Hand-over after the visit to the asparagus start-up

They harvest white asparagus under contract for growers who can't find pickers. They want a self-driving, diesel-electric harvesting robot that straddles one ridge, then finds and cuts the spears as it drives. One person rides along and packs. They plan ten machines a year. The first must be with growers next season, and they expect to change details after it. In season a farm mechanic has to keep it running.

What it has to fit and do:

- Ridges are up to 400 mm high, with the running lanes 1,800 mm apart, centre to centre. Plastic film covers each ridge; it must come up and go back down in the same pass.
- Spears weigh 50 to 150 g and come up anywhere in the middle 450 mm. Cut them 250 to 350 mm below the crown, and leave their neighbours standing.
- Peak crop is 9,000 spears an hour. No stopping to cut, at up to 0.8 m/s.
- Work by day and by night, in full sun and in rain. Electrics to IP54.
- Installed power 25 kW, with 400 V three-phase on board. Two ten-hour shifts on one tank.
- Loose wet sand, with slopes up to 8 %.
- Turn at the headland within a 7 m radius, nothing swinging outside it.
- For the low-loader and the sheds: at most 7.0 m long, 3.0 m wide and 3.5 m high over everything, and 5 t empty.
- The rider's platform carries 3,000 N, person and crates together. A holder takes one 600 x 400 mm Euro crate, loaded to 300 N.
- Nobody on the platform or beside the machine may reach moving tools. A stop must be within reach from every side, and from a remote.

# The design

**What 9,000 spears an hour means**

That is 2.5 spears a second, cut from a machine that never stops. For each spear a tool has to move sideways, go down through the sand, cut, grip and come up, standing still over the ground while the machine drives on. I allow 0.52 s for the longest side move (260 mm at 500 mm/s), 0.45 s down and 0.45 s up (450 mm at 1 m/s), and 0.17 s for the knife (100° at 600°/s). That makes 1.59 s before any acceleration.

Robot arms on a gantry are the first option. At 1.6 s a spear I need four arms that do nothing but cut. They must also carry each spear to a belt and come back, all over the same narrow ridge. The second option is a chain of cutters that runs rearward at ground speed. It gives the standing time, but its cutters come at a fixed pitch and the spears don't.

So I take cutters that circulate and are driven one by one: twelve modules, six on an upright-shafted oval loop each side of the ridge. The straights are 1,600 mm. At 0.8 m/s a module has 2.0 s over its spear, which leaves 0.4 s for accelerating. It returns at 2 m/s in 0.8 s and takes the bends at 0.5 m/s in 1.2 s. A lap is 4.0 s, and twelve modules make 10,800 spears an hour.

**Six drives in one loop**

Six carriers can't share one belt, and six motors can't share one end pulley. I stack six toothed belts at a pitch of 30 mm below the carriers and six above, so each carrier is pulled at both ends. Six upright shafts stand between the straight runs. Each has a pulley only at its own two belts and meshes with both runs as with two racks. Thin stainless keepers 0.2 mm behind the belt stop it from lifting. Eccentric idler axles set the tension.

A 40 N m servo on a 95.5 mm pitch radius gives 419 N. A module of about 24 kg then accelerates at 17 m/s² and goes from 0.5 to 2 m/s in 0.09 s. Its guide rollers run in grooves routed in 20 mm aluminium plate, with drain holes for sand. Power and bus reach it through a six-pole conductor rail at 48 V, since a cable can't follow a loop.

On each carrier two stainless arms guide a cassette sideways. Tool centres reach from 268 to 8 mm from the ridge's middle, so both loops together cover 536 mm; the blade's sweep takes in the last 8 mm to the middle. An electric ball screw cylinder with guide rods pushes a ribbed spade down with up to 900 N. The blade swings out of a slot in the spade, and a folded jaw holds the spear against it. On the outer run the jaw opens over a conveyor.

**Depth**

With the frame at its zero position the blade reaches 113 mm above the furrow, 287 mm below a 400 mm crown. I hang both loops, the conveyors and the camera chamber on a frame that moves from -178 to +88 mm. Lowered by 63 mm it cuts at 350 mm, and the raised spade still clears the crown by 62 mm. Frame, loops, modules and conveyors are about 1,200 kg by estimate, or 11.8 kN, on two 10 kN screw jacks. Their Tr20x4 screws lock themselves, and four chromed columns take the side loads.

**Film and light**

Laying the film aside means catching it again in the wind. I carry it over the tools instead: up from a front roller, over six flanged guide rollers and down behind. The flanges hold it to 820 mm, between the posts that hang the loops. This puts the generating set above the film, across the left half.

Sun and night would give the camera two different pictures, so it looks into a dark chamber with its own lamps and a line laser. The laser's line lies 620 mm ahead of the loops' front axis, 0.78 s at 0.8 m/s, to choose a module and place it.

**Running gear**

The engine and platform sit at the rear, so rubber tracks go there. Each has 230 x 1,170 mm on the ground; with three quarters of the empty mass on them the pressure is 62 kPa. Tracks at the front too would have to scrub round at the headland, so the front has steered wheels. Each hangs on a leg that arches over the tyre and puts the kingpin over its middle.

With a full tank and a loaded platform it comes to about 4,970 kg. With 10 % rolling resistance and an 8 % slope, I need 8.8 kN. Two 900 N m gearmotors on sprockets of 205 mm radius give just that, and twice as much at peak. Locks of 50° and 37° on a 3,405 mm wheelbase swing the front lamps at 6.1 m.

The steering actuator's lever falls from 215 to 102 mm at the inner lock, where its 10 kN peak gives 1.0 kN m and its rated 6 kN only 0.6. Turning two tyres on the spot with 0.6 t on each could take about 0.9 kN m, so the control steers only while rolling.

**Power**

The tracks take 9 kW, the modules' 48 V supplies 7.7 kW and the conveyors 0.5 kW. Changing a module's speed costs only about 50 J a lap. The 24 V supply and the jacks add 1.7 kW. Of a 25 kW diesel with a 400 V generator and a shared DC bus, 6.1 kW are left for losses and the loops' friction, still to be worked out. At full load it burns about 7.4 l/h. Of the tank's 200 l about 165 lie between its outlet and its filler, which lasts 22 h.

**Making ten a year**

Ten machines, with changes expected, rule out castings and press tools. The chassis is welded from sawn S355 box tube, mainly 120 x 120 x 5. Panels and brackets are laser cut and bent. The loops and modules, which work in wet sand, are mostly 304, and the long side doors are aluminium so that one gas strut holds each. A leaking strut would drop an open door on the mechanic, so its rod carries a locking tube: with the door up this tips aside and stands on the cylinder's end, until he pushes it straight. The window needs only a simple forming mould. Motors, bearings, belts, cabinets, hubs and tracks are bought, so the mechanic can order them.

**Assembly and service**

The chassis is welded and painted first. Cross conveyors, steering and film roller follow, then the lift frame. Each loop is stacked on the bench from its base plate up and hung by two tie rods. Tracks, conveyors, chamber, generating set, tank and cabinets come next; doors, nose and roof close it. The loop servos' cables run high along the frame and hang in slack loops to the lift. A module comes off sideways once four shelf screws and its two belt screws are out. One M6 screw frees a blade.

**Check against the brief**

- 9,000 an hour at 0.8 m/s: met on paper at 10,800; to be tested in soil. A cassette at full reach stands 77 mm past the ridge's middle, so the control must keep opposite modules apart there, which may cost output.
- Ridge and lanes: met; wheels and tracks stand 1,800 mm apart, and the raised spade clears a 400 mm crown. 450 mm band: met, 536 mm. Depth 250 to 350 mm: met in reach on ridges from 285 mm, as the blade stops 65 mm under the furrow; lower ones would need a longer plunge; whether 900 N gets the spade there in firm sand is to be tested.
- Clean cuts, neighbours and film: to be tested. At 350 mm depth the chamber's rubber skirt drags 63 mm over a full-height crown and may mark tips, so it must be made to slide up.
- Day and night: to be tested. IP54: met by the cabinets, where the filter fans have the lowest rating; missed at the 48 V conductor rail, whose slots are open; still to be confirmed for generator, motors, lamps and the side doors' stop buttons, whose backs face the tools' wet sand. The rail needs lip seals, to be tested in wet sand; every collector shoe parts them, so they may fall short of IP54, and they may drag and wear.
- 25 kW and 400 V: met by engine and generator. Two shifts: met, 22 h against 20.
- Slope: not shown, with nothing spare at rated torque and the 10 % rolling resistance a guess; to be tested in loose sand, with stronger gearmotors if it is higher. Turning: met, 6.1 m.
- Size: met at 6.20 x 2.55 x 3.10 m over steps, stop buttons and rain cap. Mass: 4.5 t by group estimate, to be weighed.
- Platform: met by its beams; all 3,000 N at the end of one gives 61 MPa against a yield of 355. The 3 mm floor outside them hangs on its skirts, and is to be tested. Platform rules usually ask for rails 1,000 mm high: the side rails end 1,010 mm above the floor and the rear bars at 1,005 mm, and 50 mm lower both would miss it. A knee bar parts the 970 mm under each side rail into gaps of at most 470 mm. Crate holder: met; 300 N at 250 mm from its post's middle gives 3 MPa, and 304 yields at about 210.
- Guarding: a sheet wall, a hooded tray and locked doors, to be tested for reach; missed under the side doors, whose hems hang 370 mm above the lane and, with the frame right down, about 300 mm from raised tools. Sheets must close the way up between hem and conveyor, and ahead of the conveyor as far as the camera chamber; the gap that the frame's lift needs there has to be worked out. Stops: met at the nose and along the sides, with ten buttons; missed behind the platform, whose middle is 1.3 m from the nearest, so a rear guard post must carry one too. The six at the nose and the platform alone would leave the nearest 2.4 m away halfway along a side, so each side door carries two more, 1.5 m above the lane; nobody beside the machine is then over 0.9 m from one. They swing up with the door, whose lock has stopped the machine by then. The receiver is on board, and its transmitter is still to be chosen.
- Ready next season: not shown without delivery times and a build plan. Repair by a farm mechanic: to be tested with the first machines.

Two weak spots remain. Each drive pulley passes up to 48 N m through one M8 set screw on a flat. By handbook that holds about 67 N m at rest, too little for a load that reverses every lap, so the pulleys need keys; I test that first. Belts that mesh without wrap may jump teeth at the 1,000 N peak; the load per tooth has to be worked out. The model still lacks five things that are named above: the conductor rail's lip seals, the guard sheets under the side doors, the rear stop button, the pulleys' keys and a sliding skirt.

design.py (build123d, millimetres) builds the pieces and their assembly, and ends with product, the parts list, where each made piece names the folder of its shop programs. Its other words: bodies: what moves as one, the first standing still; joins: how the copies of a body hold; joints: a tree, each at 0 in the pose drawn; stops: copies that meet at the end of a range; loops: pins that close a linkage; couples: gears, screws, belts and cables; rolls: how it runs on the floor; cables: drawn only; order: each copy with the way it comes from, and how far; show: about six seconds of the product at work; along: threaded on before the wire is fixed; carries: the load of its use; yearly: how many are made in a year; spec: the ratings, loads, sizes and flows of such a product; drives: what moves each axis; tools: tool points with their payload. Part 1 of 7:

FILE: design.py
"""A diesel-electric robot that harvests white asparagus while it drives.

x runs across (plus is the machine's left), y rearward from the corners of the nose, z up from the furrow.
Sizes come first, then the pieces, then the build plan, which places every copy and drills for every screw.
"""
import math
from collections import defaultdict
from contextlib import contextmanager

from build123d import *


X, Y, Z = Vector(1, 0, 0), Vector(0, 1, 0), Vector(0, 0, 1)
SIDES = {1: "left", -1: "right"}
BASED = (Align.CENTER, Align.CENTER, Align.MIN)

# Screws, by thread diameter
PITCH = {3: 0.5, 4: 0.7, 5: 0.8, 6: 1, 8: 1.25, 10: 1.5, 12: 1.75, 16: 2, 20: 2.5}
CLEARANCE = {3: 3.4, 4: 4.5, 4.2: 4.8, 5: 5.5, 6: 6.6, 8: 9, 10: 11, 12: 13.5, 16: 17.5, 20: 22}
CAP_HEAD = {3: (5.5, 2.5), 4: (7, 3), 5: (8.5, 4), 6: (10, 5), 8: (13, 6), 10: (16, 8), 12: (18, 10), 16: (24, 14)}  # across, key
BUTTON_HEAD = {4: (7.6, 2.2, 2.5), 5: (9.5, 2.75, 3), 6: (10.5, 3.3, 4), 8: (14, 4.4, 5), 10: (17.5, 5.5, 6)}  # across, high, key
HEX_HEAD = {8: (13, 5.3), 10: (16, 6.4), 12: (18, 7.5), 16: (24, 10), 20: (30, 12.5)}  # flats, high
LOCK_NUT = {4: (7, 4.8), 6: (10, 7.2), 8: (13, 9.6), 10: (16, 12), 12: (18, 14.4), 16: (24, 19.6)}  # flats, high
RIVET_NUT = {5: (7, 12, 5.5, 1.7), 6: (9, 13, 6.5, 3.5), 8: (11, 15.5, 8, 5.1), 10: (13, 18, 10, 7.2)}  # hole, length as set, thread, grams
RIVET_SINK, WASHER = 1.5, {8: (8.4, 16, 1.6), 12: (13, 24, 2.5)}  # the depth of a rivet nut's head; bore, across, thickness
STANDARDS = {"Cap screw": "ISO4762", "Button screw": "ISO7380", "Hex bolt": "ISO4017", "Tapping screw": "TAPPING", "Set screw": "ISO4026", "Lock nut": "ISO10511", "Washer": "ISO7089"}

# Materials and finishes
S235, S355, INOX = "mild steel S235", "structural steel S355", "stainless steel 304"
AL_SHEET, AL_BAR, ACETAL = "aluminium 5052-H32", "aluminium 6061-T6", "acetal (POM)"
BLUE, GREY, BLACK, DARK = "#14419b paint", "#9ca0a8 paint", "#17181a paint", "#3a3d44 paint"

# Body outline
HALF, SKIN = 1180, 2  # half the width; panel thickness
X_SKIN = HALF - SKIN
STRIP, BAY, BAYS, SEAM = 50, 900, 4, 4  # the nose's return; pitch, number and gap of the side panels
Y_REAR = STRIP + BAYS * BAY  # where the panels end
Y_WALL = Y_REAR + 100  # the wall that faces the deck
Z_ROOF, Z_EAVE, Z_BELT, Z_CREASE, Z_HEM, Z_ARCH = 2592, 2460, 1785, 825, 370, 490
CHAMFER, TUCK = 130, 17  # the roof's bevel; degrees that the doors lean in under the crease
GAUGE = 1800
BAY_MIDDLES = [STRIP + BAY * (k + 0.5) for k in range(BAYS)]

BEAM, AXLE, BEARER, STAY = (120, 120, 5), (160, 160, 8), (100, 50, 5), (40, 40, 4)
BELT_RAIL, EAVE_RAIL, NOSE_POST, SIDE_POST = (40, 80, 4), (40, 60, 3), (50, 40, 4), (100, 40, 4)
WALL_POST, CANOPY_POST, STOOL, DECK_BEAM, DOOR_CHECK = (60, 60, 4), (60, 100, 4), (40, 140, 3), (80, 120, 4), (30, 40)
HALF_BEAM = BEAM[0] / 2
DOOR_STOP = (180, 72, 8)  # length, height, thickness
X_BEAM, X_STUB = 830, 790
X_INNER, X_OUTER = X_BEAM - HALF_BEAM, X_BEAM + HALF_BEAM
X_RAIL = X_SKIN - BELT_RAIL[0] / 2
Z_TOP_BEAM, Z_WAIST, Z_SILL, Z_FRONT_FOOT = 2390, 1860, 620, 800
Z_UNDER_TOP, Z_OVER_WAIST = Z_TOP_BEAM - HALF_BEAM, Z_WAIST + HALF_BEAM
Y_FRONT_POST, Y_REAR_POST, Y_SILL = HALF_BEAM, Y_WALL - HALF_BEAM, 3060
Y_LIFT = (350, 2900)  # the two stations that carry the harvesting frame
Y_BEARERS, Y_STAYS = (3060, 3540), (160, 950, 1850, 2660, 3330)
X_WALL_POSTS, X_CANOPY_POST, Z_POST_TOP = (530, -215, -395), 430, 2776
DIAGONAL_TUBE, DIAGONAL_LEAN, Y_DIAGONAL = (80, 80, 4), 22, 3130  # it props the sill's free end, over the track's fork
FILM_ROLLER, FILM_FLANGE, FILM_HALF, FILM_LUG = (50, 20), 100, 410, (70, 55, 20)  # shell and axle; the flanges keep the gathered film off the loops
FILM_WAY = ((Y_FRONT_POST, 860), (Y_FRONT_POST, 1830), (1100, 1830), (2100, 1830), (3170, 1775), (3400, Z_SILL))  # the rollers' y and z
ROOF_PITCH, STOOL_LENGTH = Y_REAR / 4, 140
Y_STOOLS = [12, *[ROOF_PITCH * k + 1 - STOOL_LENGTH / 2 for k in (1, 2, 3)], Y_REAR - 10 - STOOL_LENGTH]  # each takes the screws of the sheets that meet on it

# Front axle
Y_AXLE, Z_AXLE, AXLE_HALF = -280, 1020, 833
EAR_T, EAR_R, EAR_LENGTH = 12, 78, 190
HOUSING_D, Z_HOUSING, HOUSING_LENGTH = 130, 916, 208
KINGPIN_D, TAPER_OD, TAPER_T, TAPER_CUP = 60, 110, 23.75, 19  # taper roller bearing 30212
SEAL_BORE, SEAL_T, DUST_RING_T = 75, 10, 3
CUP_SEAT = TAPER_OD - 0.05  # P7, milled after welding
Z_ANCHOR, STEER_ANCHOR = Z_AXLE + AXLE[1] / 2, (140, -20)  # where the steering actuator is pinned
ANCHOR_T = 20
X_TANK_STAND, TANK_STAND, Z_TANK = 400, (80, 80, 4), 1270

# Film roller arms
Y_ROLLER, Z_ROLLER, X_ROLLER_ARM, ROLLER_ARM_T = -915, 795, 630, 15
LAMP_PLATE, Y_LAMP_PLATE = (70, 6), -995  # width, thickness

# Deck
Z_DECK, FLOOR_T, CORNER_SKIRT_T = 850, 3, 8  # the corner skirts carry the steps
Y_DECK_CORNER, Y_DECK_END, X_DECK_END = 4590, 4900, 790
Y_DECK_BEAM_END, Z_FASCIA, Z_FILM_ARCH, X_FILM_ARCH = 4800, 635, 690, 440
X_FLOOR = HALF - FLOOR_T
RAIL_D, RAIL_WALL, RAIL_BEND, RAIL_FOOT_T, Z_RAIL, Y_RAIL_POST = 40, 2, 90, 6, 1840, 4440
KNEE_BAR = (40, 10)  # height, thickness
RAIL_STOP, WALL_STOP = (Y_RAIL_POST - 40, Z_RAIL - 180), (Y_WALL + 25, Z_UNDER_TOP - 60)  # stop buttons, y and z
X_GUARD_POST, Y_GUARD_POST, GUARD_D, GUARD_REACH, Z_GUARD_LOW = 601, 4865, 30, 120, 1340
Y_GUARD, HATCH, SERVICE_WINDOW, PANE_T, PANE_LAP = Y_WALL - WALL_POST[0] - SKIN, (150, 1200, 1440), (-155, 470, 1750, 2250), 4, 27  # the wall's front; half width, z; x, z
WALL_BUSH_HOLE, WALL_WAYS = 20, [(665, Z_WAIST - 40), *[(50 + 35 * k - X_INNER, Z_UNDER_TOP - 150) for k in range(4)]]  # cables, x and z
STEP_T, STEP_WIDTH, STEP_FROM, TREADS = 6, 350, 80, ((75, 640), (150, 435))  # treads as (out from the fascia, z)
DIAGONAL = Vector(X_FLOOR - X_DECK_END, Y_DECK_CORNER - Y_DECK_END, 0).normalized()
SKIRT_IN = (Z_DECK - FLOOR_T - Z_ARCH) * math.tan(math.radians(TUCK))
SKIRT_FOOT = (X_FLOOR - SKIRT_IN, Y_DECK_CORNER - SKIRT_IN * DIAGONAL.Y / DIAGONAL.X, Z_ARCH)

# Front wheels and steering; x runs outward from the kingpin
TYRE_R, TYRE_WIDTH, RIM_R, RIM_SEAT, TYRE_LUGS = 375, 300, 225, 200, 28
HUB_PILOT, HUB_CIRCLE, RIM_T = 160, 205, 8  # the six-bolt hub of farm trailers
LEG_T, LEG_WIDTH, LEG_INNER, LEG_OUTER, LEG_BEND, Z_CROWN, CROWN_T = 15, 120, -180, -285, 170, 865, 20
HUB_PLATE_T, STUB_BOLTS = 20, [(v, w) for v in (-17, 17) for w in (-50, 50)]
Z_LOW_CONE = Z_HOUSING + SEAL_T + 2
Z_HIGH_CONE = Z_HOUSING + HOUSING_LENGTH - TAPER_CUP - 2 + TAPER_T
Z_STEER_ARM, STEER_ARM_T, KINGPIN_SQUARE, KINGPIN_WASHER_T = 1160, 20, 42, 8
ACKERMANN, TIE_RADIUS, RAM_RADIUS, STEER_LOCK, RAM_CASE = 15, 165, 215, (37, 50), 540  # locks: outer and inner wheel
TIE_TUBE, TIE_END, EYE_D, EYE_T, EYE_SHANK, PIN_D = (35, 5), (150, 60), 42, 24, 45, 16  # tube: diameter, wall; end: length, in the tube
PIN_SHOULDER, PIN_THREAD = 45, 18
EYE_PLAY = (PIN_SHOULDER - STEER_ARM_T - EYE_T) / 2  # each side; it takes up the scatter of the plate

# Tracks
TRACK_WIDTH, TRACK_R, TRACK_T, TRACK_LUG, TRACK_LUGS = 230, 205, 26, 24, 36
Y_IDLER, Y_SPROCKET, Y_FORK = 2540, 3710, 3210
Z_SPROCKET, TRACK_SPAN = TRACK_R + TRACK_T + TRACK_LUG, Y_SPROCKET - Y_IDLER
TRACK_PLATE_T, TRACK_GAP = 12, TRACK_WIDTH + 6
TRACK_FRAME = TRACK_GAP + 2 * TRACK_PLATE_T
FORK_T, FORK_BRIDGE_T, FORK_PAD_T, FORK_SHIM_T, FORK_BOLTS = 15, 20, 20, 3, [(v, w) for v in (-60, 60) for w in (25, 115)]
ROAD_R, Y_ROAD_WHEELS, TRACK_SPACER, Y_TRACK_SPACERS = 60, (2840, 3125, 3410), (100, 100, 6), (2900, 3400)
SPROCKET_T, SPROCKET_TEETH, DRIVE_SPIGOT, DRIVE_PILOT, DRIVE_FLANGE_T = 25, 18, 200, 110, 25

# Film roller
ROLLER_D, ROLLER_LENGTH, ROLLER_SHAFT_D, DISC_R, DISC_DISH = 140, 1000, 30, 225, 58
X_ROLLER_FLANGE, UNIT_BOLTS, UNIT_FOOT = X_ROLLER_ARM - ROLLER_ARM_T / 2, 117, 13  # flange bearing unit UCFL 206
GLIDE, Z_GLIDE = (1040, 130, 10), 925

# Harvesting frame and its lift
LIFT_BEAM, Z_LIFT, LIFT_HALF = (100, 100, 5), 2170, X_BEAM - 40
Z_UNDER_LIFT, Z_OVER_LIFT = Z_LIFT - LIFT_BEAM[1] / 2, Z_LIFT + LIFT_BEAM[1] / 2
COLUMN_D, BUSH_D, GUIDE_EAR_T, SPINDLE_D, SPINDLE_LEAD, SPINDLE_HOLE = 40, 44, 20, 20, 4, 25
LIFT = (Z_OVER_WAIST - Z_UNDER_LIFT + GUIDE_EAR_T + 2, Z_UNDER_TOP - Z_OVER_LIFT - GUIDE_EAR_T - 2)  # at its ends the bushes' flanges meet the beams

# The two loops; heights are over the furrow
X_LOOP, Y_LOOP, LOOP_R = 480, (1050, 2650), 94.6  # the tip radius of a 60-tooth AT10 pulley, on which the belt's back lies
LOOP_SPAN, MODULES = Y_LOOP[1] - Y_LOOP[0], 6
BELT_WIDTH, BELT_T, BELT_PITCH = 25, 2, 30  # the thickness is that of its back; the teeth stand 2.5 further in
Z_LOOP_BASE, LOOP_PLATE_R, LOOP_PLATE_T, RAIL_R, RAIL_T, RAIL_GAP = 700, 97, 8, 101, 20, 328
BAND = MODULES * BELT_PITCH + 4
Z_LOW_BAND = Z_LOOP_BASE + LOOP_PLATE_T
Z_LOW_RAIL = Z_LOW_BAND + BAND + RAIL_T  # its grooved face
Z_HIGH_RAIL = Z_LOW_RAIL + RAIL_GAP
Z_HIGH_BAND = Z_HIGH_RAIL + RAIL_T
Z_LOOP_TOP = Z_HIGH_BAND + BAND
GROOVE_R, GROOVE_DEPTH, GUIDE_D, GUIDE_WIDTH, GUIDE_HALF, GUIDE_PLAY = 61, 15, 26, 12, 20, 0.3  # track rollers, in pairs
DRAIN_D, Y_DRAINS = 20, (1215, 2150, 2300, 2450)  # sand falls out of the groove, away from the pulleys
LOOP_POST, HANGING_POST, Y_LOOP_POSTS, POST_POCKET, POST_CAP_T, SHAFT_D = (60, 60, 3), (60, 100, 3), (1215, 2440), 3, 8, 20
IDLER_AXLE_D, IDLER_BORE, IDLER_THROW, TOMMY_HOLE = 30, 25, 2, (8, 260)  # the axles are eccentric; hole: diameter, height
SHAFT_PITCH, TIE_PLATE, ROLLER_END_PLAY = 115, (90, 10), 1  # plate: square, thickness
Y_SHAFTS = [1380 + SHAFT_PITCH * k for k in range(MODULES)]
KEEPER_T, KEEPER_LIP, KEEPER_HALF, KEEPER_GAP, KEEPER_ROD_D, X_KEEPER_ROD = 1.5, 8.5, 25, 0.2, 10, 84
SHAFT_PLAY, SHAFT_FLAT, KEY, KEYWAY, Z_KEY = 0.05, 9, (6, 28), 3.5, Z_LOOP_TOP + 29  # key: width, length
SHAFT_BEARING, SERVO_BOLTS, SERVO_LENGTH = (42, 12), 38, 337  # ball bearing 6004; half the bolt square
SHAFT_BEARING_SEAT = SHAFT_BEARING[0] - 0.05  # P7, as the rail is aluminium
CONDUCTOR, Z_CONDUCTOR, POLES, POLE_PITCH = (42, 110), 1113, 6, 12  # radius, height
Z_POLES = [Z_CONDUCTOR + 22 + POLE_PITCH * k for k in range(POLES)]
# Where each module stands: on the inner or outer run at that y, or in the front bend at that angle
STATIONS = {1: (("inner", 1440), ("inner", 2000), ("outer", 2560), ("outer", 1900), ("outer", 1330), ("bend", 90)),
            -1: (("inner", 1100), ("inner", 1670), ("outer", 2600), ("outer", 2000), ("outer", 1110), ("bend", 90))}

# A module: x runs out from the loop's middle line
SPINE, X_SPINE, SHELF_T, SHELF_GAP = (60, 12), 106, 15, 2  # width, thickness
X_ARM = X_SPINE + SPINE[1]
ARM, Z_ARM, ARM_TIP, ARM_HOLES = (60, 8), 1080, X_LOOP - 16, 7  # height, thickness; the arms of the two loops pass each other
X_CASSETTE, X_PLUNGE, Y_CYLINDER, Y_PLUNGE, SHIFT, PLUNGE = 162, 50, 62, 94, (0, 260), 450  # the cylinder and the spear, from the cassette's middle
SLIDE_LENGTH, SLIDE_T, SLIDE_TOP_T, SHIFT_MOTOR, SHIFT_SCREW_D = 72, 20, 15, (76, 44, 40), 10
SLIDE_GROOVE = (ARM[0] - SHIFT_MOTOR[2]) / 2 + 0.05
Z_CYLINDER = Z_ARM + SHIFT_MOTOR[2] / 2 + SLIDE_T + SLIDE_TOP_T
CYLINDER, CYLINDER_LENGTH, PLUNGE_ROD_D, PLUNGE_MOTOR = 50, 495, 20, (60, 170)  # its motor lies beside it: square, length
GUIDE_ROD_D, GUIDE_RODS, GUIDE_BLOCK, SLEEVE_D, YOKE_T = 25, 50, 95, 34, 15  # the guide rods stand this far each side
Z_HEAD, HEAD_T, TOOL_SERVO_D, TOOL_HUB_D, TOOL_D, TOOL_SOCKET = 985, 15, 36, 20, 14, (955, 979)
KNIFE_AT, TONG_AT, Z_TOOL_PIN = (-36, 20), (38, 2), 967  # from the spear's axis
Z_BLADE, BLADE, BLADE_SWING, Z_SPADE_TIP, SPADE_T, TANG = 563, (62, 18, 2), 100, 525, 6, 9  # blade: reach, width, thickness
SPADE_EDGES, SPADE_RIB, SPADE_FOOT_T, SPADE_SCREWS, BLADE_WASHER = (-21, 28), 28, 10, (15, 40), (6.4, 18, 1.6)  # screws: each side of the rib, y
STEADY, STEADY_BORE, Z_STEADIES = (15, 13, 10), 16, {"knife": 585, "tong": 796}  # reach, radius, thickness
JAW, JAW_BEND, TONG_OPEN, TONG_SWING = (34, 16, 220), 35, 56, 50  # its two flats and its height; degrees
NODE_BOX, Z_NODE, NODE_WALL, NODE_BOARD, NODE_HOLES = (66, 150, 38), 1290, 4, (54, 116, 1.6), (17, 53)
NODE_FLOOR, NODE_WAY, NODE_PLUG, NODE_END, NODE_LID_T, NODE_GASKET = 9, 22, 42, 14, 3, (2, 1.4)  # gasket: free, squeezed

# Conveyors: each runs rearward under a loop, then up
X_CONVEYOR, CONVEYOR_GAP, TROUGH_T, HANGER_T, BED_T = 656, 150, 4, 8, 3
CONVEYOR_HALF = CONVEYOR_GAP / 2 + TROUGH_T
DRUM_R, CONVEYOR_BELT_T, CLEAT, CLEAT_PITCH, HOLD_DOWN_R = 40, 3, (92, 4, 28), 450, 70
SIDEWALL = (6, 30)  # thickness, height: with the cleats they make pockets
DRUM_FLATS, DRUM_GLAND, TAKE_UP = (13, 12), 26, 20  # the ends of a drum motor's axle; the tail drums' slots, each way
TAIL, KNEE, HEAD = (700, 420), (3120, 420), (3290, 1500)  # drum centres, y and z
RUN, RISE, RISE_ANGLE = KNEE[0] - TAIL[0], math.dist(KNEE, HEAD), math.degrees(math.atan2(HEAD[1] - KNEE[1], HEAD[0] - KNEE[0]))
TROUGH_UP, TROUGH_DOWN, ELEVATOR_HALF = 95, 130, 80
FUNNEL, FUNNEL_SLOPE, Y_FUNNEL, LIP, LIP_SLOPE = (950, 36), 30, 1350, 82, 20  # length, width; the lip's length
CROSS_FROM, CROSS_SPAN, CROSS_GAP, Z_CROSS, CROSS_PAD = 715, 488, 300, 1200, (60, 130, 10)  # wide enough for a spear that lies across
CROSS_HALF, CROSS_END, CROSS_LID_FROM, CROSS_TOPS = CROSS_GAP / 2 + TROUGH_T, CROSS_SPAN + DRUM_R, 155, (62, 100)  # the sides' height under the elevator, and under the lid
Y_CROSS = Y_GUARD - CROSS_PAD[2] - CROSS_HALF
TRAY, Z_TRAY, MAT_T, HOOD_HALF, HOOD_DEEP, Z_HOOD = (360, 316, 50), 1150, 6, 182, 320, 1450

# Scanning chamber but for its skirt
COLUMN, X_COLUMN, Z_COLUMN = (80, 80, 3), 690, 300
Y_COLUMN = Y_LIFT[0] - (LIFT_BEAM[0] + COLUMN[0]) / 2
X_HUB, HUB_PORTS, BUSH_HOLE, SCAN_BASE = -150, range(-60, 61, 20), 16, 220  # the laser's line lies across the ridge, and the camera sees it from this far ahead
CHAMBER_Y, CHAMBER_Z, CHAMBER_HALF, SKIRT = (150, 490), (580, 1350), X_COLUMN - COLUMN[0] / 2, (1200, 210, 4)

# Generating set: it lies across the left half, so that the passage under the roof stays free
CRANK, MOUNT = Vector(700, sum(Y_BEARERS) / 2, (Z_OVER_WAIST + Z_UNDER_TOP) / 2), (75, 50)  # flywheel face; diameter, height
X_ENGINE_MOUNT, GENERATOR_MOUNTS = 300, 180  # the generator's mounts stand on the waist beam, this far each side of the crankshaft
BELL_D, BELL_CIRCLE, BELL_PILOT, ENGINE_FOOT_T = 356, 333.4, 314.3, 12  # flywheel housing SAE 5
EXHAUST_AT, EXHAUST_D, Z_EXHAUST, Z_SILENCER = (975, 2800), 55, 3000, (1950, 2320)
LAGGING_D, SHIELD_T, SHIELD_LAP = 75, 2, 10
RADIATOR, Y_RADIATOR, RADIATOR_SCREWS, Z_RADIATOR_STAY = (480, 650, 62), BAY_MIDDLES[3], (200, 260), 930
HEADER_TANK, X_HEADER_TANK, HEADER_PORTS = (240, 80, 150), 300, ((240, 2485), (360, 2565))  # filling and venting hose, x and z
BATTERY, X_BATTERY, BATTERY_ROD = (353, 175, 190), -520, 230  # case L5
TANK, TANK_T, TANK_FOOT_T, Y_TANK = (1150, 380, 470), 3, 8, -270  # 200 litres
FILLER_D, FILLER_AT, FUEL_PORTS, TOWER_AT = 50, (120, 400), ((150, 30), (150, 110)), (-300, -300)

# Cabinets and their units, as (width, height, depth)
BACK, LUG, LUG_T, CABINET_WALL = 10, 24, 3, 2  # the back with its mounting plate; the units' fixing lugs
SIDE_CABINET, TALL_CABINET, RADIO_CABINET = (800, 520, 220), (245, 1395, 248), (400, 400, 200)
Y_SIDE_CABINETS, Z_SIDE_CABINET, Z_TALL_CABINET, SLOTS = (1400, 2240), 2135, 1697.5, (-270, -90, 90, 270)
FAN, FAN_PLACES, TALL_FAN_PLACES = (140, 36), {"Filter fan": (-180, -150), "Outlet filter": (180, 150)}, {"Filter fan": (0, -560), "Outlet filter": (0, 560)}  # square, depth
MAIN_SWITCH_AT, SWITCH_SHAFT_D = -430, 8
UNITS = {"Servo inverter": (130, 300, 190), "Track inverter": (140, 300, 190), "Small inverter": (70, 300, 160), "Module supply": (120, 300, 180),
         "Main switch": (100, 110, 120), "Main contactor": (110, 130, 130), "Supply module": (200, 320, 190), "Terminal rail": (210, 60, 130),
         "Control supply": (110, 130, 130), "Vision computer": (200, 240, 110), "Controller": (210, 110, 110), "Safety relay": (70, 100, 115),
         "Radio receiver": (170, 130, 90), "Braking resistor": (110, 420, 70), "Junction box": (240, 50, 70)}

# What faces the operator, as (x, z) of its middle
RADIO_AT, EXTINGUISHER_AT, EXTINGUISHER, ENGINE_BOX, Z_ENGINE_BOX = (-930, 1960), (-X_BEAM, 1365), (300, 650, 240), (210, 650, 150), 1355
PANEL, PANEL_AT, PANEL_TURN, PANEL_OUT, VESA = (370, 280, 50), (-380, 2370), 52, 195, 100
STATION = (68, 53, 22)  # stop station: square, height, half the pitch of its screws
CRATE, CRATE_POST, CRATE_POST_AT, Z_CRATE, Z_CRATE_POST = (400, 600, 230), (80, 80, 3), (-545, (Y_WALL + Y_DECK_BEAM_END) / 2), 1450, 1900  # Euro crate
HOLDER_T, HOLDER_HALF, HOLDER_Z = 4, CRATE[1] / 2 + 4, (-60, 300)

# Nose: corners of its inner face on the left side. Both cheeks lie in one upright plane.
NOSE_TIP = (720, -720)
CHEEK_ANGLE = math.degrees(math.atan2(X_SKIN - NOSE_TIP[0], -NOSE_TIP[1]))
CHEEK_LENGTH = math.hypot(X_SKIN - NOSE_TIP[0], NOSE_TIP[1])
X_BROW, X_CHIN, Z_CHIN, CHIN_SHARE = 920, 830, 1120, 0.3
TIP, BROW, CHIN = (Vector(x, NOSE_TIP[1] * (X_SKIN - x) / (X_SKIN - NOSE_TIP[0]), z) for x, z in ((NOSE_TIP[0], Z_BELT), (X_BROW, Z_EAVE), (X_CHIN, Z_CHIN)))
CROWN, THROAT = Vector(X_SKIN - CHAMFER, 0, Z_ROOF - SKIN), CHIN + (Vector(X_SKIN, 0, Z_CREASE) - CHIN) * CHIN_SHARE
WINDOW, WINDOW_T, WINDOW_LAP = ((532, 63), (690, 686)), 2.7, 25  # lower and upper corner, along the face; sheet of 3 mm, as formed
WINDOW_TRIM = ((600, 46), (822, 732))  # the corners of the flat frame round it
WINDOW_SEAL_T = 4  # lets the pane grow and shrink on the steel
WINDOW_BACK, WINDOW_DRAFT = ((150, 130), (655, 25)), 0.65  # edges of its sunken middle, with their depth; the sides' slope
RIB = (60, 3)  # width, thickness
GRILLE, GRILLE_SLOTS, GRILLE_T = (595, 175), 28, 3  # half width, height
LIGHT_BAR, Y_LIGHT_BAR, RECESS = (1150, 60, 66), -140, (50, 400)  # the recess runs between these lengths up the brow
LAMP_D, LAMP_BORE, LAMP_DEPTH, LAMP_SCREWS = 125, 140, 55, ((165, 0), (-165, 0), (0, 94), (0, -94))
LAMPS, NOSE_STOP = ((232, 2178), (444, 2003)), (372, 1360)  # (from the corner along the cheek, z)
BUCKET_WALL, BUCKET_FLANGE, BUCKET_FLOOR, BUCKET_DEPTH, LAMP_WAY = 5, 3, 6, 129, 42
BUCKET_LENGTH = BUCKET_DEPTH - BUCKET_FLANGE / math.sin(math.radians(CHEEK_ANGLE))  # on its axis
WORK_LAMPS = (("Work lamp", 110), ("Marker lamp", -48))  # over the roller's axis

# Roof, upper panels and doors
PANEL_LOW, PANEL_LIP, HANDLE, Z_HANDLE, Z_LOCKS, LOCK_HALF = 1825, 18, (180, 42), 1888, 1852, 290
DOOR_TUBE, DOOR_FROM, DOOR_TO, Z_DOOR_TOP = (30, 30, 3), 110, Y_REAR - 20, Z_BELT - 8
DOOR_BOX = 100  # the top rail and the front stile are this wide, to take the strut's moment along the door
X_DOOR_FRAME, X_DOOR_BACK, Z_DOOR_LOW_RAIL = X_SKIN - DOOR_TUBE[1] / 2, X_SKIN - DOOR_TUBE[1], Z_CREASE + 25
LOCK, LOCK_PLATE_T, LOCK_AT = (110, 36), 6, (Y_REAR - 120, 900)  # length, height; y, z
Y_DOOR_RIBS = [*[STRIP + BAY * k for k in range(1, BAYS)], DOOR_TO - 15]
SIDE_STOPS, Z_SIDE_STOP = {1: BAY_MIDDLES[1], 3: 2840}, 1500  # the door's skins that carry a stop button, with its y
WHEEL_CUT, ARCH_FROM = 340, 450  # the front skin's slant; where the track's arch begins in the third skin
HINGE, HINGE_D, Y_HINGES, DOOR_SWING = (80, 34, 3), 12, (320, 1950, 3520), 90  # length, leaf, thickness
X_HINGE = HALF + HINGE_D / 2
VENT, VENT_BARS, Z_VENT = (560, 660), 6, 1290
STRUT_FOOT, STRUT_HEAD, Y_STRUT, STRUT_D, STRUT_EYE = (X_RAIL, 1560), (1040, 1150), STRIP + 20, (28, 14), (22, 8)  # x, z of its pins
STRUT_LOCK = (35, 32)  # the locking tube: diameter, bore
STRUT_SHOULDER = 10

# Canopy: corners of its rim on the left side, from the front
CANOPY_RIM = [(440, 2865), (1190, 3640), (1190, 4520), (880, 4915)]
Z_CANOPY_RIM, Z_CANOPY, CANOPY_INSET, CANOPY_TAB_T, BRACE_D = 2778, 2920, 130, 6, 12


# ---------------------------------------------------------------- Modelling helpers
HOLES = defaultdict(dict)  # piece: its screw holes as (mouth, way in, diameter, depth, kind), entered by the build plan


def at(origin, x=X, z=Z):
    return Plane(origin, x, z).location


def pointing(origin, z):
    return Plane(origin, z_dir=z).location


def upright(x, thickness, y=0, z=0):
    """A plate drawn in y and z, with its middle at x."""
    return at((x - thickness / 2, y, z), Y, X)


def across(y, thickness, x=0, z=0):
    """A plate drawn in x and z, with its middle at y."""
    return at((x, y + thickness / 2, z), X, -Y)


def sided(place, side, thickness=None):
    """The place on that side of the machine. On the right a flat piece is turned over, and any other has its x reversed."""
    if side > 0:
        return place
    plane, flip = Plane(place), lambda v: Vector(-v.X, v.Y, v.Z)
    if thickness is None:
        return at(flip(plane.origin), -flip(plane.x_dir), flip(plane.z_dir))
    return at(flip(plane.origin + plane.z_dir * thickness), flip(plane.x_dir), -flip(plane.z_dir))


def facet(*corners):
    """The place and outline of a flat facet, from its corners taken anticlockwise from outside."""
    a, b, c = map(Vector, corners[:3])
    plane = Plane(a, b - a, (b - a).cross(c - b))
    return plane.location, [tuple(plane.to_local_coords(Vector(p)))[:2] for p in corners]


def on_circle(radius, angle, x=0, y=0):
    return x + radius * math.cos(math.radians(angle)), y + radius * math.sin(math.radians(angle))


def corners(x0, x1, y0, y1, radius=0):
    return [(x0, y0, radius), (x1, y0, radius), (x1, y1, radius), (x0, y1, radius)]


def symmetric(half):
    """An outline from its half at plus x."""
    return [*half, *[(-p[0], *p[1:]) for p in reversed(half)]]


def outline(points):
    """A face from corners (x, y) or (x, y, radius)."""
    area = sum(p[0] * q[1] - q[0] * p[1] for p, q in zip(points, [*points[1:], points[0]]))
    with BuildSketch() as face:
        Polygon(*[p[:2] for p in (points if area > 0 else points[::-1])], align=None)
        for p in points:
            if len(p) > 2 and p[2]:
                fillet(face.vertices().sort_by_distance(Vector(p[:2]))[0], p[2])
    return face.sketch


def screw_holes(name):
    """Cuts the clearance, tapped and rivet nut holes of that piece."""
    for mouth, way, d, depth, kind in HOLES[name].values():
        with Locations(pointing(mouth, way)):
            Cylinder(d / 2, depth, align=BASED, mode=Mode.SUBTRACT)
            if kind == "rivet":
                Cone(d / 2 + RIVET_SINK, d / 2, RIVET_SINK, align=BASED, mode=Mode.SUBTRACT)
            if kind == "blind":
                core, run_out = (d - PITCH[d]) / 2, 3 * PITCH[d]
                Cylinder(core, depth + run_out, align=BASED, mode=Mode.SUBTRACT)
                with Locations((0, 0, depth + run_out)):
                    Cone(core, 0, 0.6 * core, align=BASED, mode=Mode.SUBTRACT)


def block(x0, x1, y0, y1, z0, z1, radius=0, mode=Mode.ADD):
    """A box, with its upright edges rounded."""
    extrude(Pos(0, 0, z0) * outline(corners(x0, x1, y0, y1, radius)), z1 - z0, dir=Z, mode=mode)


def rod(d, start, way, length, mode=Mode.ADD):
    with Locations(pointing(start, way)):
        Cylinder(d / 2, length, align=BASED, mode=mode)


def hexagon(flats, z0, z1, mode=Mode.ADD):
    extrude(Pos(0, 0, z0) * outline([on_circle(flats / math.sqrt(3), 60 * k) for k in range(6)]), z1 - z0, dir=Z, mode=mode)


def lathe_shape(profile, mode=Mode.ADD):
    """Revolves corners (radius, z) about z."""
    revolve(Plane.XZ * outline(profile), Axis.Z, mode=mode)


def sheet(points, thickness, plane=Plane.XY, mode=Mode.ADD):
    extrude(plane * outline(points), thickness, dir=plane.z_dir, mode=mode)


def fold(a, b, angle, thickness, radius, plane=Plane.XY):
    """Adds a bend at the edge a-b, which has the sheet on its right. Gives the flange's plane: x from a to b, y away from the bend."""
    start, end = plane.from_local_coords(Vector(a)), plane.from_local_coords(Vector(b))
    way, up = (end - start).normalized(), plane.z_dir
    centre = start + up * (thickness + radius if angle > 0 else -radius)
    edge = Face(Wire.make_polygon([start, end, end + up * thickness, start + up * thickness]))
    revolve(edge, Axis(centre, way if angle > 0 else -way), abs(angle))
    turned = lambda v: v.rotate(Axis((0, 0, 0), way), angle)
    return Plane(centre + turned(start - centre), way, turned(up))


def flange(a, b, angle, length, thickness, radius, plane=Plane.XY):
    """A bend and a square flange of that straight length."""
    plane = fold(a, b, angle, thickness, radius, plane)
    sheet(corners(0, math.dist(a, b), 0, length), thickness, plane)
    return plane


def plate(name, points, thickness, bores=(), windows=()):
    """A flat piece: its outline, bores (x, y, diameter), windows and screw holes."""
    with BuildPart() as piece:
        with BuildSketch():
            add(outline(points))
            for x, y, d in bores:
                with Locations((x, y)):
                    Circle(d / 2, mode=Mode.SUBTRACT)
            for window in windows:
                add(outline(window), mode=Mode.SUBTRACT)
        extrude(amount=thickness)
        screw_holes(name)
    return piece.part


def box_tube(name, section, length):
    """A length of box tube (width, height, wall) along x. Steel tube has round corners, extruded aluminium square ones."""
    width, height, wall = section
    radius = 0 if "aluminium" in PIECES[name]["material"] else wall
    with BuildPart() as tube:
        with BuildSketch(Plane.YZ):
            add(outline(corners(-width / 2, width / 2, -height / 2, height / 2, 2 * radius)))
            add(outline(corners(wall - width / 2, width / 2 - wall, wall - height / 2, height / 2 - wall, radius)), mode=Mode.SUBTRACT)
        extrude(amount=length)
        screw_holes(name)
    return tube.part


def round_bar(name, d, length, wall=None):
    """A length of bar or tube along z."""
    with BuildPart() as bar:
        Cylinder(d / 2, length, align=BASED)
        if wall:
            Cylinder(d / 2 - wall, length, align=BASED, mode=Mode.SUBTRACT)
        screw_holes(name)
    return bar.part


def turned(name, profile):
    """A round piece from its half section (radius, z)."""
    with BuildPart() as piece:
        lathe_shape(profile)
        screw_holes(name)
    return piece.part


def bent_tube(points, d, wall, radius):
    with BuildPart() as tube:
        with BuildLine() as path:
            FilletPolyline(*points, radius=radius)
        with BuildSketch(Plane(points[0], z_dir=Vector(points[1]) - Vector(points[0]))):
            Circle(d / 2)
            Circle(d / 2 - wall, mode=Mode.SUBTRACT)
        sweep(path=path.wire())
    return tube.part


def handed(name, shape, side):
    """The left piece as drawn, or its mirror image, with its screw holes."""
    with BuildPart() as piece:
        add(shape)
        if side < 0:
            mirror(about=Plane.YZ, mode=Mode.REPLACE)
        screw_holes(name)
    return piece.part


# ---------------------------------------------------------------- Standard screws and nuts
def make_cap_screw(d, length):
    head, key = CAP_HEAD[d]
    with BuildPart() as screw:
        lathe_shape([(0, -length), (d / 2, -length), (d / 2, 0), (head / 2, 0), (head / 2, d), (0, d)])
        hexagon(key, 0.45 * d, d, Mode.SUBTRACT)
    return screw.part


def make_button_screw(d, length):
    head, high, key = BUTTON_HEAD[d]
    with BuildPart() as screw:
        lathe_shape([(0, -length), (d / 2, -length), (d / 2, 0), (head / 2, 0), (head / 2, 0.3 * high), (0.65 * key, high), (0, high)])
        hexagon(key, 0.4 * high, high, Mode.SUBTRACT)
    return screw.part


def make_hex_bolt(d, length):
    flats, high = HEX_HEAD[d]
    with BuildPart() as bolt:
        hexagon(flats, 0, high)
        rod(d, (0, 0, 0), -Z, length)
    return bolt.part


def make_tapping_screw(d, length):
    return turned("", [(0, -length), (d / 2, -length), (d / 2, 0), (0.95 * d, 0), (0.95 * d, 0.4 * d), (0.5 * d, 0.72 * d), (0, 0.72 * d)])


def make_set_screw(d, length):
    with BuildPart() as screw:
        lathe_shape([(0, -length), (d / 2 - 0.6, -length), (d / 2, 0.6 - length), (d / 2, 0), (0, 0)])
        hexagon(d / 2, -0.39 * length, 0, Mode.SUBTRACT)
    return screw.part


def make_lock_nut(d):
    flats, high = LOCK_NUT[d]
    with BuildPart() as nut:
        hexagon(flats, 0, 0.75 * high)
        Cylinder(0.45 * flats, high, align=BASED)
        Cylinder(d / 2, high, align=BASED, mode=Mode.SUBTRACT)
    return nut.part


def make_washer(d):
    bore, across_rim, thickness = WASHER[d]
    return round_bar("", across_rim, thickness, (across_rim - bore) / 2)


def make_rivet_nut(d):
    """Countersunk and knurled; the collar that it forms behind the wall is left off"""
    hole, length, thread, _ = RIVET_NUT[d]
    r, neck = hole / 2, d / 2 + 0.4
    return turned("", [(neck, 0), (r + RIVET_SINK, 0), (r, -RIVET_SINK), (r, -length), (d / 2, -length), (d / 2, thread - length), (neck, thread - length)])


def make_earth_stud():
    return turned("", [(0, 0), (7, 0), (7, 10), (4, 10), (4, 20), (0, 20)])


def cable_bush(hole, bore, wall):
    """Pushed into its hole until the barb is behind the wall."""
    r = hole / 2
    return turned("", [(bore / 2, 2), (r + 3, 2), (r + 3, 0), (r, 0), (r, -wall), (r + 0.6, -wall), (r - 1, -wall - 4), (bore / 2, -wall - 4)])


def make_wall_bush():
    return cable_bush(WALL_BUSH_HOLE, 12.5, SKIN)


def make_grease_nipple():
    with BuildPart() as nipple:
        lathe_shape([(0, -7), (4, -7), (4, 0), (2.4, 4), (2.4, 7), (3.2, 8.5), (1.5, 11), (0, 11)])
        hexagon(9, 0, 4)
    return nipple.part


# ---------------------------------------------------------------- Chassis
def make_sill():
    return box_tube("Sill", BEAM, Y_WALL - Y_SILL)


def make_rear_post():
    return box_tube("Rear post", BEAM, Z_UNDER_TOP - Z_SILL - HALF_BEAM)


def make_front_post():
    return box_tube("Front post", BEAM, Z_UNDER_TOP - Z_FRONT_FOOT)


def make_waist_beam_left():
    return box_tube("Waist beam left", BEAM, Y_WALL - 2 * BEAM[0])


def make_waist_beam_right():
    return box_tube("Waist beam right", BEAM, Y_WALL - 2 * BEAM[0])


def make_top_beam():
    return box_tube("Top beam", BEAM, Y_WALL)


def make_cross_beam():
    return box_tube("Cross beam", BEAM, 2 * X_INNER)


def make_jack_beam():
    with BuildPart() as beam:
        add(box_tube("Jack beam", BEAM, 2 * X_INNER))
        rod(SPINDLE_HOLE, (X_INNER, 0, -HALF_BEAM), Z, BEAM[1], Mode.SUBTRACT)
    return beam.part


def make_engine_bearer():
    return box_tube("Engine bearer", BEARER, 2 * X_INNER)


DIAGONAL_WAY = Vector(0, *on_circle(1, 90 - DIAGONAL_LEAN))
DIAGONAL_LENGTH = (Z_WAIST - Z_SILL - BEAM[1]) / DIAGONAL_WAY.Z


def make_sill_diagonal():
    """Mitred to stand on the sill and under the waist beam"""
    spare, up = DIAGONAL_TUBE[0], Vector(on_circle(1, DIAGONAL_LEAN))
    with BuildPart() as diagonal:
        add(Pos(-spare, 0) * box_tube("Sill diagonal", DIAGONAL_TUBE, DIAGONAL_LENGTH + 2 * spare))
        split(bisect_by=Plane((0, 0, 0), z_dir=up))
        split(bisect_by=Plane((DIAGONAL_LENGTH, 0, 0), z_dir=-up))
    return diagonal.part


def make_film_lug():
    return plate("Film lug", symmetric([(FILM_LUG[0] / 2, -FILM_LUG[1], 15), (FILM_LUG[0] / 2, 0)]), FILM_LUG[2])


def make_film_roller_axle():
    r = FILM_ROLLER[1] / 2
    half = [(0, X_INNER), (r, X_INNER), (r, X_INNER - 25), (r + 8, X_INNER - 25), (r + 8, X_INNER - 40), (r, X_INNER - 40)]
    return turned("Film roller axle", [*half, *[(r, -z) for r, z in half[::-1]]])


def make_film_roller_shell():
    r, bore, end = FILM_ROLLER[0] / 2, FILM_ROLLER[1] / 2 + 0.05, X_INNER - 10
    half = [(r - 2, end - 35), (bore, end - 35), (bore, end - 30.1), (bore + 8, end - 30.1), (bore + 8, end - 14.9), (bore, end - 14.9), (bore, end), (r, end),
            (r, FILM_HALF + 6), (FILM_FLANGE / 2, FILM_HALF + 6), (FILM_FLANGE / 2, FILM_HALF + 2), (r, FILM_HALF - 20)]
    return turned("", [*half, *[(r, -z) for r, z in half[::-1]]])


def make_outrigger():
    return box_tube("Outrigger", STAY, X_SKIN - BELT_RAIL[0] - X_OUTER)


def make_rear_outrigger():
    return box_tube("Rear outrigger", SIDE_POST, HALF - SIDE_POST[1] - X_OUTER)


def make_belt_rail():
    return box_tube("Belt rail", BELT_RAIL, Y_REAR - STRIP)


def make_eave_rail():
    return box_tube("Eave rail", EAVE_RAIL, Y_REAR - STRIP)


def make_nose_post():
    return box_tube("Nose post", NOSE_POST, Z_EAVE - Z_DECK)


def make_side_post():
    return box_tube("Side post", SIDE_POST, Z_POST_TOP - Z_DECK)


def make_wall_post():
    return box_tube("Wall post", WALL_POST, Z_UNDER_TOP - Z_DECK)


def make_canopy_post():
    return box_tube("Canopy post", CANOPY_POST, Z_POST_TOP - Z_TOP_BEAM - HALF_BEAM)


def make_roof_stool():
    return box_tube("Roof stool", STOOL, STOOL_LENGTH)


def make_axle_stub():
    return box_tube("Axle stub", BEAM, -Y_AXLE - AXLE[0] / 2)


def make_axle_beam():
    return box_tube("Axle beam", AXLE, 2 * AXLE_HALF)


def make_axle_ear():
    points = [(-EAR_LENGTH, -55), (-EAR_R, -EAR_R), (EAR_R, -EAR_R, EAR_R - 1), (EAR_R, EAR_R, EAR_R - 1), (-EAR_R, EAR_R), (-EAR_LENGTH, 55)]
    return plate("Axle ear", points, EAR_T, [(0, 0, HOUSING_D + 0.4)])


def kingpin_housing_section(stock=0):
    """Seats for two taper roller bearings, and under the lower one for a shaft seal."""
    outer, seat, shoulder, top, lead = HOUSING_D / 2, CUP_SEAT / 2 - stock, TAPER_OD / 2 - 5, HOUSING_LENGTH, 1 + stock
    low, high = SEAL_T + 2 + TAPER_T, top - TAPER_CUP - 2
    return [(seat + lead, 0), (outer, 0), (outer, top), (seat + lead, top), (seat, top - lead), (seat, high), (shoulder, high), (shoulder, low), (seat, low), (seat, lead)]


def make_kingpin_housing():
    return turned("Kingpin housing", kingpin_housing_section())


def make_kingpin_dust_ring():
    """Greased felt, squeezed between the housing and its cap"""
    return round_bar("Kingpin dust ring", HOUSING_D - 2, DUST_RING_T, (HOUSING_D - TAPER_OD) / 2 - 3)


def make_steering_anchor():
    return plate("Steering anchor", [(-90, -320, 5), (90, -320, 5), (35, 32, 28), (-35, 32, 28)], ANCHOR_T)


ANCHOR_POST_LENGTH = Z_STEER_ARM + STEER_ARM_T - Z_ANCHOR - ANCHOR_T
ANCHOR_POST_SECTION = [(0, 0), (22.5, 0), (22.5, ANCHOR_POST_LENGTH), (PIN_D / 2, ANCHOR_POST_LENGTH), (PIN_D / 2, ANCHOR_POST_LENGTH - STEER_ARM_T), (0, ANCHOR_POST_LENGTH - STEER_ARM_T)]


def make_anchor_post():
    """The pin's shoulder stands in its bore, so that the thread takes no bending."""
    return turned("Anchor post", ANCHOR_POST_SECTION)


def make_tank_stand():
    return box_tube("Tank stand", TANK_STAND, Z_TANK - 2 * TANK_FOOT_T - Z_ANCHOR)


def make_tank_saddle():
    return plate("Tank saddle", corners(-60, 60, -TANK[1] / 2 - 35, TANK[1] / 2 + 35, 8), TANK_FOOT_T)


def make_roller_arm():
    """Cranked, so that the steered wheel passes under it."""
    front, back, rise = Y_LAMP_PLATE - Y_ROLLER, Y_AXLE - AXLE[0] / 2 - Y_ROLLER, Z_AXLE - Z_ROLLER
    points = [(front, -75), (170, -75, 40), (330, 110, 60), (back, rise - 62), (back, rise + 10), (260, rise - 40, 60), (130, 75, 40), (front, 75)]
    return plate("Roller arm", points, ROLLER_ARM_T)


def make_lamp_plate():
    return plate("Lamp plate", corners(-LAMP_PLATE[0] / 2, LAMP_PLATE[0] / 2, -75, 140, 12), LAMP_PLATE[1])


def make_stop_bracket():
    return plate("Stop bracket", corners(0, 90, -55, 55, 4), 6)


def make_door_stop():
    return plate("Door stop", corners(0, DOOR_STOP[0], 0, DOOR_STOP[1], 2), DOOR_STOP[2])


def make_door_check():
    with BuildPart() as check:
        Box(*DOOR_CHECK, DOOR_FROM - STRIP - 1, align=BASED)
    return check.part


def make_strut_post():
    return round_bar("Strut post", 25, Y_STRUT - STRUT_SHOULDER / 2 - STRIP)


def make_radiator_frame():
    """Hangs from the belt rail, and is stayed at its foot."""
    outer, inner, top, foot = RADIATOR_SCREWS[0] + 25, RADIATOR_SCREWS[0] - 25, Z_BELT + 75 - Z_VENT, Z_RADIATOR_STAY - Z_VENT - 24
    return plate("Radiator frame", symmetric([(outer, foot, 10), (outer, top, 4), (inner, top, 4), (inner, foot + 60, 15)]), 6)


def make_radiator_stay():
    return box_tube("Radiator stay", STAY, X_SKIN - BELT_RAIL[0] - 6 - X_BEAM - DIAGONAL_TUBE[1] / 2)


# ---------------------------------------------------------------- Deck
SIDE_SKIRT = facet((X_FLOOR - SKIRT_IN, Y_REAR, Z_ARCH), SKIRT_FOOT, (X_FLOOR, Y_DECK_CORNER, Z_DECK - FLOOR_T), (X_FLOOR, Y_REAR, Z_DECK - FLOOR_T))
CORNER_SKIRT = facet((X_DECK_END, Y_DECK_END, Z_DECK), (X_FLOOR, Y_DECK_CORNER, Z_DECK), SKIRT_FOOT, (X_DECK_END, Y_DECK_END, Z_FASCIA))


def make_post_gusset():
    return plate("Post gusset", [(-HALF_BEAM, 0), (170, 0), (170, 15), (HALF_BEAM - 10, 140, 10), (-HALF_BEAM, 140)], 8)


def make_wall_sheet():
    """The fixed guard between the deck and the machinery. A hand reaches only into the tray's hood."""
    windows = [corners(-HATCH[0], *HATCH, 20), corners(*SERVICE_WINDOW, 20)]
    return plate("Wall sheet", corners(-X_INNER, X_INNER, Z_DECK, Z_UNDER_TOP, 2), SKIN, [(x, z, WALL_BUSH_HOLE) for x, z in WALL_WAYS], windows)


PANE_OUTLINE = corners(*[edge + PANE_LAP * (-1) ** (k + 1) for k, edge in enumerate(SERVICE_WINDOW)], 10)


def make_wall_pane():
    return plate("Wall pane", PANE_OUTLINE, PANE_T)


def make_toe_board():
    return plate("Toe board", corners(0, X_WALL_POSTS[0] - X_WALL_POSTS[1] - WALL_POST[1] - 2, 0, 90), 4)


def make_deck_beam():
    return box_tube("Deck beam", DECK_BEAM, Y_DECK_BEAM_END - Y_WALL)


def make_deck_joist():
    return box_tube("Deck joist", DECK_BEAM, 2 * X_BEAM - DECK_BEAM[0])


def make_deck_floor():
    back, front = Y_REAR - Y_WALL, -WALL_POST[0]
    half = [(X_INNER - 2, front), (X_INNER - 2, 1), (X_OUTER + 2, 1), (X_OUTER + 2, back), (X_FLOOR, back),
            (X_FLOOR, Y_DECK_CORNER - Y_WALL), (X_DECK_END, Y_DECK_END - Y_WALL)]
    return plate("Deck floor", symmetric(half), FLOOR_T)


def make_side_skirt():
    return plate("Side skirt", SIDE_SKIRT[1], FLOOR_T)


def make_corner_skirt():
    return plate("Corner skirt", CORNER_SKIRT[1], CORNER_SKIRT_T)


def make_rear_skirt():
    """The film runs out under its arch."""
    low, arch = Z_FASCIA - Z_DECK, Z_FILM_ARCH - Z_DECK
    return plate("Rear skirt", symmetric([(X_FILM_ARCH, arch, 30), (X_FILM_ARCH + 20, low, 10), (X_DECK_END, low), (X_DECK_END, 0)]), FLOOR_T)


SIDE_RAIL_PATH = [(0, 0, 0), (Y_RAIL_POST - Y_WALL, 0, 0), (Y_RAIL_POST - Y_WALL, Z_DECK + RAIL_FOOT_T - Z_RAIL, 0)]
GUARD_END_PATH = [(0, 0, 0), (GUARD_REACH, 0, 0), (GUARD_REACH, Z_GUARD_LOW - Z_RAIL, 0), (0, Z_GUARD_LOW - Z_RAIL, 0)]


def make_side_rail():
    return bent_tube(SIDE_RAIL_PATH, RAIL_D, RAIL_WALL, RAIL_BEND)


def make_knee_bar():
    return plate("Knee bar", corners(0, Y_RAIL_POST - RAIL_D / 2 - Y_WALL, -KNEE_BAR[0] / 2, KNEE_BAR[0] / 2), KNEE_BAR[1])


def make_rail_foot():
    return plate("Rail foot", corners(-50, RAIL_D / 2, -35, 35, 6), RAIL_FOOT_T)


def make_guard_end():
    return bent_tube(GUARD_END_PATH, GUARD_D, RAIL_WALL, 2 * GUARD_D)


def make_guard_bar():
    return round_bar("Guard bar", GUARD_D, 2 * X_GUARD_POST - STAY[0], RAIL_WALL)


def make_guard_post():
    return box_tube("Guard post", STAY, Z_POST_TOP - Z_DECK)


def make_rail_bracket():
    return plate("Rail bracket", corners(-45, 45, -55, 55, 6), 4)


def make_step_lug():
    return plate("Step lug", [(0, -170), (70, -150, 15), (70, -25, 25), (0, -15)], 10)


def make_step_stringer():
    return plate("Step stringer", [(6, -15, 25), (85, -15, 35), (240, -430, 12), (130, -430, 12), (6, -170, 30)], STEP_T)


def make_step_tread():
    with BuildPart() as tread:
        sheet(corners(8, 72, 0, STEP_WIDTH), FLOOR_T)
        flange((8, 0), (8, STEP_WIDTH), -90, 14, FLOOR_T, FLOOR_T)
        flange((72, STEP_WIDTH), (72, 0), -90, 14, FLOOR_T, FLOOR_T)
    return tread.part

# ---------------------------------------------------------------- Front wheels and steering
TIE_PIN, RAM_PIN = on_circle(TIE_RADIUS, 90 + ACKERMANN, GAUGE / 2, Y_AXLE), (GAUGE / 2, Y_AXLE + RAM_RADIUS)
X_TIE_TUBE = round(TIE_PIN[0] - EYE_SHANK - TIE_END[0] + TIE_END[1])
RAM_LENGTH = math.dist(STEER_ANCHOR, RAM_PIN)
RAM_TRAVEL = [int(math.dist(STEER_ANCHOR, on_circle(RAM_RADIUS, 90 + lock, GAUGE / 2, Y_AXLE)) - RAM_LENGTH) for lock in (STEER_LOCK[1], -STEER_LOCK[0])]


def make_leg_cheek():
    low, throat = TYRE_R - 85, 2 * TYRE_R + 35
    points = [(85, Z_CROWN), (85, throat + 45, 10), (30, throat, 30), (LEG_INNER, throat, 70), (LEG_INNER, low), (LEG_OUTER, low, 50), (LEG_OUTER, Z_CROWN, LEG_BEND)]
    return plate("Leg cheek", [(p[0], p[1] - TYRE_R, *p[2:]) for p in points], LEG_T)


def make_leg_back():
    half, flat = LEG_WIDTH / 2 - LEG_T, LEG_OUTER + LEG_BEND
    with BuildPart() as back:
        sheet(corners(flat, -60, -half, half), 6)
        flange((flat, -half), (flat, half), -90, 200, 6, LEG_BEND - 6)
    return back.part


def make_leg_crown():
    return plate("Leg crown", corners(-85, 85, -72, 72, 12), CROWN_T, [(0, 0, 40.3)])


def make_hub_plate():
    return plate("Hub plate", corners(-75, 75, -85, 85, 15), HUB_PLATE_T, [(0, 0, 40.3)])


KINGPIN_TOP, KINGPIN_SQUARE_LENGTH = Z_STEER_ARM + STEER_ARM_T - 2 - Z_CROWN - CROWN_T, STEER_ARM_T + 2


def kingpin_section():
    """The lower cone is pressed on; the upper one slides."""
    r, collar, top = KINGPIN_D / 2, Z_LOW_CONE - Z_CROWN - CROWN_T, KINGPIN_TOP
    return [(0, -10), (19, -10), (20, -9), (20, 0), (49, 0), (49, 15), (SEAL_BORE / 2, 15), (SEAL_BORE / 2, collar - 1), (SEAL_BORE / 2 - 1, collar), (r + 0.02, collar),
            (r + 0.02, collar + 24), (r - 0.01, collar + 26), (r - 0.01, top - 1), (r - 1, top), (0, top)]


def make_kingpin():
    with BuildPart() as pin:
        lathe_shape(kingpin_section())
        with BuildSketch(Plane.XY.offset(KINGPIN_TOP)):
            Circle(KINGPIN_D)
            RectangleRounded(KINGPIN_SQUARE, KINGPIN_SQUARE, 3, mode=Mode.SUBTRACT)
        extrude(amount=-KINGPIN_SQUARE_LENGTH, mode=Mode.SUBTRACT)
        screw_holes("Kingpin")
    return pin.part


def make_taper_bearing_cup():
    """Its back lies on z = 0."""
    return turned("", [(46, 0), (TAPER_OD / 2 - 1, 0), (TAPER_OD / 2, 1), (TAPER_OD / 2, TAPER_CUP), (51, TAPER_CUP)])


def make_taper_bearing_cone():
    return turned("", [(KINGPIN_D / 2, 2), (46.47, 2), (50.94, TAPER_CUP), (47, 21), (40, 21), (40, TAPER_T), (KINGPIN_D / 2, TAPER_T)])


def make_kingpin_seal():
    r, bore = TAPER_OD / 2, SEAL_BORE / 2
    return turned("", [(bore + 2, 0), (r, 0), (r, SEAL_T), (r - 3, SEAL_T), (r - 3, 3), (bore + 5, 3), (bore + 3, 8), (bore, 7), (bore, 5)])


Z_CONE_SPACER = Z_LOW_CONE + TAPER_T - 2
